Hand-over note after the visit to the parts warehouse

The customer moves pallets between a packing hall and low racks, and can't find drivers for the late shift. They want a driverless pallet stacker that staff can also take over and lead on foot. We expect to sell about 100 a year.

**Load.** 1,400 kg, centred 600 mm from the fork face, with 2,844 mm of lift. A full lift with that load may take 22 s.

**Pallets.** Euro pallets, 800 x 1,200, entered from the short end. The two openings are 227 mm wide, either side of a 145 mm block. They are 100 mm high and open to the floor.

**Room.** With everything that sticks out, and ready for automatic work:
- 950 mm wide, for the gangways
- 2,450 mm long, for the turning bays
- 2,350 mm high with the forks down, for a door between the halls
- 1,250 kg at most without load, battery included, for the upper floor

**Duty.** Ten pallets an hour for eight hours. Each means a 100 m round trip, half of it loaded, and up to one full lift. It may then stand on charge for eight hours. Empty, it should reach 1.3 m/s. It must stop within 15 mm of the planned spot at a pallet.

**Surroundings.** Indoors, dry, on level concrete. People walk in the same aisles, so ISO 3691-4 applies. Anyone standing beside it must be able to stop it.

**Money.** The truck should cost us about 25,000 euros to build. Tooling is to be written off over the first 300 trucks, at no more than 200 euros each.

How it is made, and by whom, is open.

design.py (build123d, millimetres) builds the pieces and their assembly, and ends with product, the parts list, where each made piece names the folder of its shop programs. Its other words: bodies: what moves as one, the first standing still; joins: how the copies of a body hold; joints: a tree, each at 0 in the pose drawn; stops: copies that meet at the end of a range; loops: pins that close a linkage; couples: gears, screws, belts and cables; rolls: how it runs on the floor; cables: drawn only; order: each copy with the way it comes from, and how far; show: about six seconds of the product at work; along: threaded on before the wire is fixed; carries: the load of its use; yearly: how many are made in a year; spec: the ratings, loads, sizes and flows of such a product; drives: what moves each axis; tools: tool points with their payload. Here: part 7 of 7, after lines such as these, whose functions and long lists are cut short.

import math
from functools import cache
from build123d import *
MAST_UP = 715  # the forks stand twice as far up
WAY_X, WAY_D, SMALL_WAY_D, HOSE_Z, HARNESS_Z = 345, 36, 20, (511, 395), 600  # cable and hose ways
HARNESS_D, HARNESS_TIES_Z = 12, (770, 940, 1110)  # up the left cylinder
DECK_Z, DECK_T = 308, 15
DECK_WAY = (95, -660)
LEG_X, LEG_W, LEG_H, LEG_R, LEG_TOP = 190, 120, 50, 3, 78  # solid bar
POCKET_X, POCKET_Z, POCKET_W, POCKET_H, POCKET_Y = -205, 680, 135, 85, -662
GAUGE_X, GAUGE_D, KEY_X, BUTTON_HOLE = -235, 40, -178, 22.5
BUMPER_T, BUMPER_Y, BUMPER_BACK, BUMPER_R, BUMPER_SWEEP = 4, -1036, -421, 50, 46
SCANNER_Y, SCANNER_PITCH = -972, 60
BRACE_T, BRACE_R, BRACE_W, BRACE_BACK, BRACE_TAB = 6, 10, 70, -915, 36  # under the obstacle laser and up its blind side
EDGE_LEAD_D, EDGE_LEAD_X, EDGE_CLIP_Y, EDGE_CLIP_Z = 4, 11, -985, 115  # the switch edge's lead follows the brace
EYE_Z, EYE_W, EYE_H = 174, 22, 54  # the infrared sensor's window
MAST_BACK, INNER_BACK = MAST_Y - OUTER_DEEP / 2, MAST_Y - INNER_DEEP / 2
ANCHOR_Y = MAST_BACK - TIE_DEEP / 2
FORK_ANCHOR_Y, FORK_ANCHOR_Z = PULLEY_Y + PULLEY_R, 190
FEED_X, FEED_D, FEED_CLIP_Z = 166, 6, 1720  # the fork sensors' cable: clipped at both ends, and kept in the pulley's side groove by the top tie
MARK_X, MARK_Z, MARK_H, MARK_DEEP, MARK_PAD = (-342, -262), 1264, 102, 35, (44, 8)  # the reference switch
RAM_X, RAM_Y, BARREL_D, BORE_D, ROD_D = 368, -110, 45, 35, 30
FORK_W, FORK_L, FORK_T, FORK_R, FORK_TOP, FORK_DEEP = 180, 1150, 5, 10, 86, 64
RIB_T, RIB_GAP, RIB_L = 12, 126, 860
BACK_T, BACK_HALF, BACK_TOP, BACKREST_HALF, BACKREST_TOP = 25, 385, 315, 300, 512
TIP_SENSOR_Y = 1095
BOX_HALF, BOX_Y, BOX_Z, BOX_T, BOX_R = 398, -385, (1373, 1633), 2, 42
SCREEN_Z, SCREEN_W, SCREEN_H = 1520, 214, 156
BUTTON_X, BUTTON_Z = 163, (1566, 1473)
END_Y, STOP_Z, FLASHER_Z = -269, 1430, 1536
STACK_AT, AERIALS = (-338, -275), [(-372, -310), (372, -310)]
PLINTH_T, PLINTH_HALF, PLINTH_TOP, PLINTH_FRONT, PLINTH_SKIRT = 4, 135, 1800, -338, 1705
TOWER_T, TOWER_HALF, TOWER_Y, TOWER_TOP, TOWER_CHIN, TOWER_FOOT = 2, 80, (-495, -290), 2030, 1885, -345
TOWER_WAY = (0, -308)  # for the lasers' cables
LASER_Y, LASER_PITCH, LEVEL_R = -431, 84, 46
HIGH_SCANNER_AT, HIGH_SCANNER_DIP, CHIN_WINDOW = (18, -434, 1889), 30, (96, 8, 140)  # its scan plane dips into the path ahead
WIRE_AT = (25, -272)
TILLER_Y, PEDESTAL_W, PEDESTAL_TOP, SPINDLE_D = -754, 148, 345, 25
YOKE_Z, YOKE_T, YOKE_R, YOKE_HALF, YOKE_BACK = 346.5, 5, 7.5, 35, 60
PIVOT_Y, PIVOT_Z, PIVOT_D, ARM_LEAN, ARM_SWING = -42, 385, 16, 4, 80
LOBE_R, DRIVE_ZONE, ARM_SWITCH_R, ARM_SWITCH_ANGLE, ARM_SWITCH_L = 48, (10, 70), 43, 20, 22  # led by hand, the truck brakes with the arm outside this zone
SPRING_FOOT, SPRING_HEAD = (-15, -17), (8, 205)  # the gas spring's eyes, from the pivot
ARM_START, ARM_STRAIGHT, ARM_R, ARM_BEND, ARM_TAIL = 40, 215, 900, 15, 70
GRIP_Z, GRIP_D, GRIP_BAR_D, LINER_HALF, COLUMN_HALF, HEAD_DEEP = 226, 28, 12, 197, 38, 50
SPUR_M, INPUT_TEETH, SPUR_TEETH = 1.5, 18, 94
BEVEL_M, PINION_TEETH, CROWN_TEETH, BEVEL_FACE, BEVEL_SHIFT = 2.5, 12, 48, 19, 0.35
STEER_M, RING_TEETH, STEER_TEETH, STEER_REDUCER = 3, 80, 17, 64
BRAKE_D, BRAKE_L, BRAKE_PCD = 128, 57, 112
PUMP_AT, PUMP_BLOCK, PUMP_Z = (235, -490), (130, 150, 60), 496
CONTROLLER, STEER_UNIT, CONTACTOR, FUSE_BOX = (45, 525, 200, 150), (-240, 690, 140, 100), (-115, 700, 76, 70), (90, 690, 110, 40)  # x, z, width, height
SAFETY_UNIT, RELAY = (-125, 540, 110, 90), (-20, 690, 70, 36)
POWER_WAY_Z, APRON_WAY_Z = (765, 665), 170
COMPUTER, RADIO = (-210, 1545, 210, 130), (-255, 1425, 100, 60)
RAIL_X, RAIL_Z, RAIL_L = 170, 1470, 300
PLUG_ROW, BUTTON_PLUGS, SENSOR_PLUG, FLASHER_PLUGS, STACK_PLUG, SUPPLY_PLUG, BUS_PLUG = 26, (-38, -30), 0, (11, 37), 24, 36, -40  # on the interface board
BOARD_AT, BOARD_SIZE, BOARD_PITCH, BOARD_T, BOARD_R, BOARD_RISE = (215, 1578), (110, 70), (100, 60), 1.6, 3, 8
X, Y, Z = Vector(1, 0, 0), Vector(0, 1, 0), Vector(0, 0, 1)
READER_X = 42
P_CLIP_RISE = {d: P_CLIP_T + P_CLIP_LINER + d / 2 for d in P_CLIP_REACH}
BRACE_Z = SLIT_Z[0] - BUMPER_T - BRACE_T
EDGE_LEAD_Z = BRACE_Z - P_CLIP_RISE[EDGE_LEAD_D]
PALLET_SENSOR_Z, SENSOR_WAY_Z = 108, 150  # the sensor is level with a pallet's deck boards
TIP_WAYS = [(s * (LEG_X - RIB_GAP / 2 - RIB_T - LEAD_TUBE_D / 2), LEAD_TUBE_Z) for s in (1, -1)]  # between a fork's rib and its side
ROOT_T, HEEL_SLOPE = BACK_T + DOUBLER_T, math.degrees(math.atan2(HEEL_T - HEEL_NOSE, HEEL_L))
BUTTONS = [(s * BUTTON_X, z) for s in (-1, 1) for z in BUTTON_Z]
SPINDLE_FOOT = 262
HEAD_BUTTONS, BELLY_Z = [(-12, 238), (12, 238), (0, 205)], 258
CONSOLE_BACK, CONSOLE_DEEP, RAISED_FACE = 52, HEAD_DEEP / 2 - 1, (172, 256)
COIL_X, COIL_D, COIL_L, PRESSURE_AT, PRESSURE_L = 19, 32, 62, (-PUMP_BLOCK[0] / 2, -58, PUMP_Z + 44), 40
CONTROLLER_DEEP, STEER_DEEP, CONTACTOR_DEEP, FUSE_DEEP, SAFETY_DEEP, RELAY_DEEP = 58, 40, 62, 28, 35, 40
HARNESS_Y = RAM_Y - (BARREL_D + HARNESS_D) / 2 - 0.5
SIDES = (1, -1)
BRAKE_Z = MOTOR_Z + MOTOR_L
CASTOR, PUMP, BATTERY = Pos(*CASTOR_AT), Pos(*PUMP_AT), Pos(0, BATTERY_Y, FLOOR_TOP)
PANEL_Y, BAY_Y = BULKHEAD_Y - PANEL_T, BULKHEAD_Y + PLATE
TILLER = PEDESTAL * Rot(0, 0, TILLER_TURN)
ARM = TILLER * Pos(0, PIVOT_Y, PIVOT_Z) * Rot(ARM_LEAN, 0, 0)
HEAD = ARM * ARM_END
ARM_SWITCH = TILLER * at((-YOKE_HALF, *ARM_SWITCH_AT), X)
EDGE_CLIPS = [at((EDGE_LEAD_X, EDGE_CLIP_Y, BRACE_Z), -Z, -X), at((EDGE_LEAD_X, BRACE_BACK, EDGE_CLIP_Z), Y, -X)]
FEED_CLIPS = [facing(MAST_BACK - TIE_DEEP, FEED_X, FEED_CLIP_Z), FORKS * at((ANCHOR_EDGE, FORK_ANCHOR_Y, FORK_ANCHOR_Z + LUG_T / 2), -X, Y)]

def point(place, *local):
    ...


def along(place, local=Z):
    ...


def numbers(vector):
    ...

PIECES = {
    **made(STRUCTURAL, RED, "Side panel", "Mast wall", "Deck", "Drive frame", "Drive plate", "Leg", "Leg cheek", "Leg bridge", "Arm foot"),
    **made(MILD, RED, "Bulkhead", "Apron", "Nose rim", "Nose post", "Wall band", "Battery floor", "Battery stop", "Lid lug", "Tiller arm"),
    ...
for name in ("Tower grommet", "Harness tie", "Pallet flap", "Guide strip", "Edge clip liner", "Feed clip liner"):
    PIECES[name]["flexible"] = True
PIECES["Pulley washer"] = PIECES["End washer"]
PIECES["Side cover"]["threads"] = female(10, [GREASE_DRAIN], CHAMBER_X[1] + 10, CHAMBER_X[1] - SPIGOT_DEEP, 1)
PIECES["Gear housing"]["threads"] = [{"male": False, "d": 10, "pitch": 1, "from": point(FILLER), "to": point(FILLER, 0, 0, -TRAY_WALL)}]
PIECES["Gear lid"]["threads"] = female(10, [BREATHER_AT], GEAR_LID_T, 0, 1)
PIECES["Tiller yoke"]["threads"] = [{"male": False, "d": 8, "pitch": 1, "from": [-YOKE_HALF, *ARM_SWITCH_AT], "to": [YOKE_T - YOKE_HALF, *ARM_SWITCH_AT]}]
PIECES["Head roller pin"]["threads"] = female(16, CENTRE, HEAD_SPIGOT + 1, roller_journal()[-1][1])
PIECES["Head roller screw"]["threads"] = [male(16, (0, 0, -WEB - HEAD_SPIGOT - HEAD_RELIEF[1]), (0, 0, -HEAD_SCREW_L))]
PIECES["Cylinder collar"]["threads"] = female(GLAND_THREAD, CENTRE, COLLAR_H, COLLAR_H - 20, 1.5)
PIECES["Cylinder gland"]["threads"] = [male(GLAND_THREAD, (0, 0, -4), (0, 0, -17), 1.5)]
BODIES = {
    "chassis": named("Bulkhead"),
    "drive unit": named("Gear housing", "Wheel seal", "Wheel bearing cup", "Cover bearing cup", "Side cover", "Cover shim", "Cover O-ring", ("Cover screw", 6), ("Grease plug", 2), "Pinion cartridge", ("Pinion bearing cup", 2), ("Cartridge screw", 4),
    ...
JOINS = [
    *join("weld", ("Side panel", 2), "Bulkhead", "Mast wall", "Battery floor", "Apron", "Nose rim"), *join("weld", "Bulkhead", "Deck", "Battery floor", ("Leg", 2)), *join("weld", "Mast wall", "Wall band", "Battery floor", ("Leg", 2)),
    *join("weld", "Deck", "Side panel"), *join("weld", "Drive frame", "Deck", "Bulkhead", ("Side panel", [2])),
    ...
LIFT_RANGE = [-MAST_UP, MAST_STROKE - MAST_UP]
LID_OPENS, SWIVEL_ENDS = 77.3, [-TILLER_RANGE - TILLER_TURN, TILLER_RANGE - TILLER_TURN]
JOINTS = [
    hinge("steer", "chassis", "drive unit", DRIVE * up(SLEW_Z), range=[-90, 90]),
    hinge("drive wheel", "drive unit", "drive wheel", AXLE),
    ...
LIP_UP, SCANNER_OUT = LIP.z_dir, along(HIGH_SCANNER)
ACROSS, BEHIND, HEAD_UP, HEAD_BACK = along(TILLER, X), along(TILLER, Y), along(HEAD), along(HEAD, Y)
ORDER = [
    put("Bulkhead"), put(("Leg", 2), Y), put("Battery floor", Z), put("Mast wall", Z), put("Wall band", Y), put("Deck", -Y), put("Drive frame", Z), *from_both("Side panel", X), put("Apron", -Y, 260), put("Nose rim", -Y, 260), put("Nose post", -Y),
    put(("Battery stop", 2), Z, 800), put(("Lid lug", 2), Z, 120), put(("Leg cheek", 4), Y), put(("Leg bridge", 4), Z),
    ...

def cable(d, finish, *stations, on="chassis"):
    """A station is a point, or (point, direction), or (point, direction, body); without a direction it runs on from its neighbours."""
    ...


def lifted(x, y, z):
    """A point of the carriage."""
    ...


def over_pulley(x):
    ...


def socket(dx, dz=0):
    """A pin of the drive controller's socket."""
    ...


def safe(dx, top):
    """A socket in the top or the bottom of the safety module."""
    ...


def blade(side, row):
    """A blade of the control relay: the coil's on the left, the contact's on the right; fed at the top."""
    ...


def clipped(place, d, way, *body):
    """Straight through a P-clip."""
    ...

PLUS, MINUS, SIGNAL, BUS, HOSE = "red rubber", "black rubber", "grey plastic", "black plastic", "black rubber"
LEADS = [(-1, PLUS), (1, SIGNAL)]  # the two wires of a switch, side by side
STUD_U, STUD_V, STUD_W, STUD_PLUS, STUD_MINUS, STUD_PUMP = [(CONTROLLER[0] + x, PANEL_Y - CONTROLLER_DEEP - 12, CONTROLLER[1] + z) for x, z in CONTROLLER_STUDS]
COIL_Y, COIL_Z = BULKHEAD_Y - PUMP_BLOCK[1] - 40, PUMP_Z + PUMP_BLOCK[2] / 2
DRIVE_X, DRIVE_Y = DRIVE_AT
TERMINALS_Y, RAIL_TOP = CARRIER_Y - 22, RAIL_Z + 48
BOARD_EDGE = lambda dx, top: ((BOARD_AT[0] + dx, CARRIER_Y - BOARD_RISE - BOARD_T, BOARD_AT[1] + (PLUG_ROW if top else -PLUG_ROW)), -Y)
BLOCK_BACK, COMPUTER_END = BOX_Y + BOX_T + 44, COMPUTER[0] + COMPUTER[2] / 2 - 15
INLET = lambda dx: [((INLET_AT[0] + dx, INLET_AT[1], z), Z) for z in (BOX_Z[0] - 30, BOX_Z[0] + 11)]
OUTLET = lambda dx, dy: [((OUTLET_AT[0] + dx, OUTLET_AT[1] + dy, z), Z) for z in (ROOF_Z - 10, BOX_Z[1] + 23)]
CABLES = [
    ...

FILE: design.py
    cable(5, SIGNAL, safe(18, True), (-95, -485, 655), (-75, -540, 688), ((-40, -600, 690), -Y), ((-85, -622, 675), -X), ((DRIVE_X + 45, DRIVE_Y, 632), -X - Z, "drive unit"), ((DRIVE_X + 27, DRIVE_Y, BRAKE_Z + BRAKE_L + 12), -X, "drive unit")),
    cable(5, SIGNAL, safe(30, True), (-85, -475, 645), (-62, -535, 685), ((-28, -605, 688), -Y), ((-80, -635, 680), -X), ((DRIVE_X + 48, DRIVE_Y - 22, 640), -Z, "drive unit"), ((DRIVE_X + 48, DRIVE_Y - 22, BRAKE_Z + BRAKE_L), -Z, "drive unit")),
    cable(5, SIGNAL, socket(40, 8), ((130, -595, 510), X - Y), ((PUMP_AT[0] - COIL_X - COIL_D / 2, COIL_Y, COIL_Z), X)),
    cable(5, "yellow plastic", safe(6, False), (-105, -455, 470), (10, -520, 440), (190, -605, 450), ((PUMP_AT[0] + COIL_X, COIL_Y, COIL_Z - COIL_D / 2), Z)),
    cable(4, SIGNAL, safe(18, False), (-85, -460, 460), (45, -520, 465), (105, -545, 530), (point(PUMP, PRESSURE_AT[0] - PRESSURE_L, *PRESSURE_AT[1:]), X)),
    cable(8, BUS, safe(32, False), ((-70, -475, 460), X - Y), ((-30, -528, 468), X), (socket(-5, -6)[0], Y)),
    cable(4, SIGNAL, safe(5, True), ((CONTACTOR[0] - 5, PANEL_Y - SAFETY_DEEP + 12, CONTACTOR[1] - CONTACTOR[3] / 2), Z)),
    cable(4, PLUS, ((FUSE_BOX[0], PANEL_Y - FUSE_DEEP, FUSE_BOX[1]), -Y), ((50, -590, 700), -X - Y), ((-130, -595, 705), -X), ((KEY_X + 6, POCKET_Y + 44, POCKET_Z + 10), -Y)),
    cable(4, PLUS, ((KEY_X + 6, POCKET_Y + 44, POCKET_Z), Y), ((-130, -603, 690), X), ((-75, -590, 735), X + Z * 0.5), ((-35, -505, 715), Y - Z * 0.5), (blade(-1, 1), Y)),
    cable(3, MINUS, (blade(-1, -1), -Y), ((-15, -492, 660), X - Z), ((70, -485, 625), X), ((STUD_MINUS[0], STUD_MINUS[1] + 5, STUD_MINUS[2] + 4), -Z)),
    cable(4, PLUS, ((FUSE_BOX[0], PANEL_Y - FUSE_DEEP, FUSE_BOX[1] + 12), -Y), ((62, -478, 710), -X), ((15, -484, 704), -X), (blade(1, 1), Y)),
    cable(4, PLUS, (blade(1, -1), -Y), ((20, -505, 630), -Z), ((45, -525, 520), -Z), (socket(10, 8)[0], Y)),
    cable(4, PLUS, (blade(1, -1), -Y), ((-25, -492, 645), -Z - X), ((-75, -500, 585), -Z - X), ((SAFETY_UNIT[0] + 25, PANEL_Y - SAFETY_DEEP, SAFETY_UNIT[1] + 25), Y)),
    cable(4, MINUS, ((STUD_MINUS[0], STUD_MINUS[1] + 5, STUD_MINUS[2] - 4), -Z), ((55, -494, 548), -X), ((-65, -494, 548), -X), ((SAFETY_UNIT[0] + 25, PANEL_Y - SAFETY_DEEP, SAFETY_UNIT[1] + 10), Y)),
    cable(4, SIGNAL, socket(20, 8), ((72, -570, 520), Z - Y), ((40, -622, 685), Z - X), ((-150, -585, 720), -X), ((-215, -585, 705), -X - Z), ((GAUGE_X, POCKET_Y + 44, POCKET_Z), -Y)),
    cable(4, SIGNAL, socket(40, -6), ((DECK_WAY[0] + 8, -600, 420), -Y - Z), ((DECK_WAY[0] + 8, DECK_WAY[1], DECK_Z + 7), -Z), ((90, -712, 280), -X - Y), ((READER_X + 9, TILLER_Y, 290), -X)),
    cable(8, BUS, safe(-10, False), ((-85, -490, 420), X - Y), ((20, -565, 395), X - Y), ((DECK_WAY[0], DECK_WAY[1] + 6, DECK_Z + 7), -Z), ((60, -740, 185), -Y - X - Z), ((-2.5, -820, APRON_WAY_Z), -Y), ((-2.5, SCANNER_Y + 40, APRON_WAY_Z), -Y)),
    cable(4, SIGNAL, ((40, SCANNER_Y - 20, 185), X), ((58, -1004, 185), -Y), ((EYE_W / 2 - 1, BUMPER_Y + 15, 185), -X)),
    # The switch edge's lead keeps to the obstacle laser's blind side
    cable(EDGE_LEAD_D, SIGNAL, ((EDGE_LEAD_X, BUMPER_Y, EDGE_LEAD_Z), Y), *clipped(EDGE_CLIPS[0], EDGE_LEAD_D, Y), ((EDGE_LEAD_X, BRACE_BACK - BRACE_T - BRACE_R, EDGE_LEAD_Z), Y),
          ((EDGE_LEAD_X, BRACE_BACK + P_CLIP_RISE[EDGE_LEAD_D], BRACE_Z + BRACE_T + BRACE_R), Z), *clipped(EDGE_CLIPS[1], EDGE_LEAD_D, Z), ((8, -896, 155), Z), ((4.5, BRACE_BACK + 4, APRON_WAY_Z), -Y), ((4.5, SCANNER_Y + 40, APRON_WAY_Z), -Y)),
    cable(7, BUS, socket(16, -6), ((DECK_WAY[0] - 10, -595, 420), -Y - Z), ((DECK_WAY[0] - 6, DECK_WAY[1] - 6, DECK_Z + 7), -Z), ((35, -720, 215), -X - Y * 0.5), ((0, TILLER_Y, SPINDLE_FOOT - 5), Z),
          ((0, TILLER_Y, YOKE_Z + 14), Z, "tiller"), (point(TILLER, 12, -10, 408), along(TILLER, Vector(0.3, -0.7, 0.7)), "tiller"), (point(ARM, 24, 4, 60), along(ARM), "tiller arm"), (point(ARM, 24, -10, 205), along(ARM), "tiller arm"),
          (point(HEAD, 0, 0, -ARM_TAIL), along(HEAD), "tiller arm"), (point(HEAD, 0, 0, GRIP_Z - 15), along(HEAD), "tiller arm")),
    cable(3, SIGNAL, (point(ARM_SWITCH, 0, 0, ARM_SWITCH_L), ACROSS), (point(TILLER, -2, -14, 403), along(TILLER, Vector(0, -1, 0.4))), (point(ARM, -20, 4, 62), along(ARM), "tiller arm"), (point(ARM, -24, -10, 205), along(ARM), "tiller arm"),
          (point(HEAD, -5.5, 0, -ARM_TAIL), along(HEAD), "tiller arm"), (point(HEAD, -5.5, 0, GRIP_Z - 15), along(HEAD), "tiller arm"), on="tiller"),
    *[cable(1.4, colour, (point(HEAD, s * 5 + k, 5, GRIP_Z - 14), -along(HEAD)), (point(HEAD, x + k, 16, 192), along(HEAD, Y)), *[(point(HEAD, x + k, 25, z - 14), along(HEAD))] * (z > GRIP_Z),
            (point(HEAD, x + 2 * k, CONSOLE_BACK - 16, z), along(HEAD, Y)), on="tiller arm") for s, (x, z) in zip((-1, 1, 0), HEAD_BUTTONS) for k, colour in LEADS],
    *[cable(1.4, colour, (point(HEAD, 5 + k, -5, GRIP_Z - 14), -along(HEAD)), (point(HEAD, 10 + k, 14, 196), along(HEAD, Y)), (point(HEAD, 8 + k, 24, 234), along(HEAD)), (point(HEAD, k, 14, BELLY_Z), -along(HEAD, Y)),
            (point(HEAD, 2 * k, 17 - HEAD_DEEP / 2, BELLY_Z), -along(HEAD, Y)), on="tiller arm") for k, colour in LEADS],
    # Harness, and the wiring of the box
    cable(HARNESS_D, BUS, safe(-20, True), ((-185, -448, 624), -X), ((-300, -456, HARNESS_Z), -X), ((-WAY_X, -411, HARNESS_Z), Y), ((-RAM_X, -260, HARNESS_Z + 5), Y),
          ((-RAM_X, -184, HARNESS_Z + 20), Y + Z * 0.45), ((-RAM_X, HARNESS_Y, 700), Z), ((-RAM_X, HARNESS_Y, 1120), Z), ((-350, -222, 1215), Z + X * 0.5 - Y * 0.7), *INLET(-2.5), ((-245, -285, 1432), X - Y * 0.4),
          ((-125, -290, 1400), X), ((195, -280, 1398), X), ((250, TERMINALS_Y - 4, RAIL_Z - 30), Z)),
    cable(4, BUS, ((MARK_X[1] - 25, MAST_BACK - 22, MARK_Z + MARK_H / 2), Z), ((-258, -195, 1352), X), ((-225, -215, 1325), -Z), ((-255, -240, 1295), -X), *INLET(6.5), ((-255, -258, 1403), X - Z * 0.3),
          ((-125, -268, 1386), X), ((60, -266, 1386), X), ((95, -266, RAIL_Z - 48), Z)),
    cable(5, PLUS, ((208, TERMINALS_Y, RAIL_Z + 30), Z), ((198, -256, 1534), -X - Y), ((185, -275, RAIL_TOP), -Z)),
    cable(7, SIGNAL, ((222, TERMINALS_Y - 4, RAIL_Z + 30), Z), ((185, -290, 1560), -X), ((135, -280, RAIL_TOP), -Z)),
    cable(5, SIGNAL, ((280, TERMINALS_Y, RAIL_Z + 30), Z), ((268, -252, 1535), Z - X), (BOARD_EDGE(SUPPLY_PLUG, False)[0], Y)),
    cable(6, PLUS, ((165, -255, RAIL_TOP), Z), ((110, -262, 1548), -X), ((COMPUTER_END, -240, 1550), -X)),
    cable(5, PLUS, ((215, TERMINALS_Y, RAIL_Z - 30), -Z), ((175, -250, 1406), -X), ((20, -250, 1406), -X), ((-60, -236, 1475), -X + Z), ((COMPUTER_END, -232, 1490), -X)),
    cable(5, BUS, BOARD_EDGE(BUS_PLUG, False), ((130, -245, 1565), -X), ((COMPUTER_END, -230, 1565), -X)),
    cable(5, BUS, ((-240, -230, COMPUTER[1] - COMPUTER[3] / 2), -Z), ((-240, -230, RADIO[1] + RADIO[3] / 2), -Z)),
    cable(7, BUS, ((COMPUTER_END, -245, 1505), X), ((-60, -300, 1505), -Y), ((-60, BOX_Y + 36, 1505), -Y)),
    cable(3, BUS, ((RADIO[0] - 25, -230, RADIO[1] + RADIO[3] / 2), Z), ((-315, -240, 1468), -X), ((-360, -305, 1540), Z), ((*AERIALS[0], BOX_Z[1] - 10), Z)),
    cable(3, BUS, ((RADIO[0] + RADIO[2] / 2 - 15, -230, RADIO[1] - 20), X), ((-150, -226, 1386), X), ((290, -226, 1386), X), ((335, -235, 1450), Z), ((350, -305, 1545), Z), ((*AERIALS[1], BOX_Z[1] - 10), Z)),
    # Each button's wires are one cable to its contact block: pause and start from the interface board, reset and the mode selector's two channels from the safety controller
    *[cable(3, SIGNAL, BOARD_EDGE(BUTTON_PLUGS[k], True), (BOARD_AT[0] - 50 + 8 * k, -290 - 4 * k, 1595), ((-100, -325 + 4 * k, 1590 - 5 * k), -X), *[((x + 30, -332, 1530), -Z)] * (z < SCREEN_Z),
            ((x, BLOCK_BACK, z), -Y)) for k, (x, z) in enumerate(BUTTONS[:2])],
    cable(3, "yellow plastic", ((105, -285, RAIL_TOP), Z), ((135, -305, 1566), X - Y * 0.5), ((BUTTON_X, BLOCK_BACK, BUTTON_Z[0]), -Y)),
    cable(4, "yellow plastic", ((119, -288, RAIL_TOP), Z), ((145, -315, 1540), X - Y * 0.5), ((168, -323, 1505), -Z), ((BUTTON_X, BLOCK_BACK, BUTTON_Z[1]), -Y)),
    cable(5, BUS, ((60, -250, RAIL_TOP), Z), ((25, -248, 1536), -X), ((COMPUTER_END, -240, 1528), -X)),
    cable(4, SIGNAL, BOARD_EDGE(FLASHER_PLUGS[1], True), ((300, -262, 1590), X), ((BOX_HALF, END_Y, FLASHER_Z), X)),
    cable(4, SIGNAL, BOARD_EDGE(FLASHER_PLUGS[0], True), ((190, -300, 1620), -X), ((-290, -300, 1600), -X), ((-BOX_HALF, END_Y, FLASHER_Z), -X)),
    cable(5, SIGNAL, BOARD_EDGE(STACK_PLUG, True), ((195, -312, 1612), -X), ((-290, -288, 1585), -X), ((*STACK_AT, BOX_Z[1] - 14), Z)),
    cable(5, "yellow plastic", ((135, -285, RAIL_Z - 48), -Z), ((175, -305, 1405), X), ((BOX_HALF - BOX_T - 44, END_Y, STOP_Z), X)),
    cable(5, "yellow plastic", ((55, -285, RAIL_Z - 48), -Z), ((15, -305, 1406), -X), ((-290, -310, 1450), -X), ((44 + BOX_T - BOX_HALF, END_Y - 8, STOP_Z + 10), -X)),
    cable(6, BUS, ((COMPUTER_END, -245, 1580), X), *OUTLET(-3.5, -3.5), ((-35, -305, 1720), Z + X * 0.4), ((-3.5, TOWER_WAY[1], PLINTH_TOP - 6), Z), ((-20, -330, 1900), Z), ((0, LASER_Y, TOWER_TOP), Z)),
    cable(6, BUS, ((COMPUTER_END, -256, 1572), X), *OUTLET(3.5, -3.5), ((-25, -305, 1715), Z + X * 0.4), ((3.5, TOWER_WAY[1], PLINTH_TOP - 6), Z), ((15, -325, 1900), Z), ((18, -415, 1975), -Y), ((18, -458, 1935), -Z + Y * 0.2), (HIGH_SCANNER_AT, SCANNER_OUT)),
    cable(5, BUS, ((COMPUTER_END, -234, 1590), X), *OUTLET(-3.5, 3.5), ((-20, -255, 1695), X), ((WIRE_AT[0], -258, PLINTH_TOP - PLINTH_T - 62), Z)),
    # Fork sensors
    cable(FEED_D, BUS, BOARD_EDGE(SENSOR_PLUG, True), ((150, -275, 1585), -X), ((-20, -252, 1592), -X), *OUTLET(3.5, 3.5), ((-25, -236, 1682), X), ((135, -232, 1682), X), *clipped(FEED_CLIPS[0], FEED_D, Z), ((FEED_X, ANCHOR_Y, 1825), Z), *over_pulley(FEED_X),
          (lifted(FEED_X, FORK_ANCHOR_Y, 330), -Z, "carriage"), *clipped(FEED_CLIPS[1], FEED_D, -Z, "carriage"), (lifted(110, -85, SENSOR_WAY_Z + 5), -X, "carriage"), (lifted(45, -72, SENSOR_WAY_Z + 5), -X, "carriage"),
          (lifted(0, -BACK_T, SENSOR_WAY_Z + 5), Y, "carriage"), (lifted(0, 0, SENSOR_WAY_Z + 5), Y, "carriage"), (lifted(0, 28, PALLET_SENSOR_Z + 11), -Z, "carriage")),
    *[cable(4, BUS, (lifted(s * 8, 18, PALLET_SENSOR_Z + 11), Z), (lifted(s * 7, -4, SENSOR_WAY_Z - 6), -Y), (lifted(s * 7, -BACK_T, SENSOR_WAY_Z - 6), -Y), (lifted(s * 60, -68, 95), X * s - Z * 0.7), (lifted(x, -ROOT_T - 4, z), Y), (lifted(x, RIB_L + 4, z), Y),
            (lifted(s * LEG_X, TIP_SENSOR_Y - 10, FORK_TOP - FORK_T - 9), Y), on="carriage") for s, (x, z) in zip(SIDES, TIP_WAYS)],
]

WHEEL_RATIO = CROWN_TEETH / PINION_TEETH
product = {
    "name": "Driverless pallet stacker",
    "yearly": 100,
    "pieces": PIECES,
    "bodies": BODIES,
    "joins": JOINS,
    "joints": JOINTS,
    "stops": [{"joint": "lift", "at": LIFT_RANGE[0], "between": ["Inner upright-1", "Mast foot-1"]}, {"joint": "lift", "at": LIFT_RANGE[1], "between": ["Piston-1", "Cylinder gland-1"]},
              *[{"joint": "tiller pitch", "at": end, "between": ["Arm foot-1", "Arm stop pin-1"]} for end in (0, ARM_SWING)],
              *[{"joint": "tiller swivel", "at": end, "between": ["Swivel stop-1", "Tiller pedestal-1"]} for end in SWIVEL_ENDS],
              {"joint": "battery lid", "at": 0, "between": ["Battery lid-1", "Side panel-1"]}, {"joint": "battery lid", "at": LID_OPENS, "between": ["Battery lid-1", "Outer upright-1"]}],
    "loops": [{"between": ["gas spring tube", "tiller arm"], "at": point(ARM, 0, *SPRING_HEAD), "axis": numbers(ACROSS)}],
    "couples": [{"follows": "upright shaft", "drive": "drive wheel", "ratio": -WHEEL_RATIO, "between": ["Bevel pinion-1", "Crown wheel-1"]},
                {"follows": "traction rotor", "drive": "upright shaft", "ratio": -SPUR_TEETH / INPUT_TEETH, "between": ["Input shaft-1", "Spur wheel-1"]},
                {"follows": "steering pinion", "drive": "steer", "ratio": -RING_TEETH / STEER_TEETH, "between": ["Steering pinion-1", "Ring gear-1"]},
                {"follows": "sensor pinion", "drive": "steer", "ratio": -RING_TEETH / STEER_TEETH, "between": ["Sensor pinion-1", "Ring gear-1"]},
                {"follows": "carriage", "drive": "lift", "ratio": 1, "cable": True}],
    "rolls": {"along": [0, 1, 0], "wheels": [["drive wheel", "Drive tyre-1"], ["castor wheel", "Castor wheel-1"], ["load wheel 1", "Load tyre-1"], ["load wheel 2", "Load tyre-2"]]},
    "drives": [{"joint": "drive wheel", "by": ["Traction stator-1", "Traction rotor-1"], "rated": 110, "peak": 300, "speed": 745, "brake": True},
               {"joint": "steer", "by": ["Steering motor-1", "Steering motor shaft-1"], "rated": 150, "peak": 180, "speed": 60, "brake": False},
               {"joint": "lift", "by": ["Cylinder barrel-1", "Cylinder rod-1"], "rated": 34000, "peak": 38000, "speed": 78, "brake": True}],  # two 35 bores at 180 and 200 bar; its brake is the check valve
    "tools": [{"on": "Fork-1", "at": [0, 600, 2 * MAST_UP + FORK_TOP], "payload_kg": 1400}],
    "carries": [{"on": ["Fork-1", "Fork-2"], "newtons": 13734}],
    "cables": CABLES,
    "order": ORDER,
    "show": [{"move": {"lift": LIFT_RANGE[0] + 20}, "seconds": 1.5}, {"move": {"roll": 600}, "seconds": 1.2}, {"light": True, "move": {"lift": LIFT_RANGE[1]}, "seconds": 2}, {"move": {"roll": 0, "lift": 0}, "seconds": 1.2},
             {"move": {"steer": 70, "tiller swivel": 35, "tiller pitch": 45}, "seconds": 1}, {"move": {"steer": 0, "tiller swivel": 0, "tiller pitch": 0}, "seconds": 1}],
    "spec": {"grams": 1000000, "volts": 24},
}
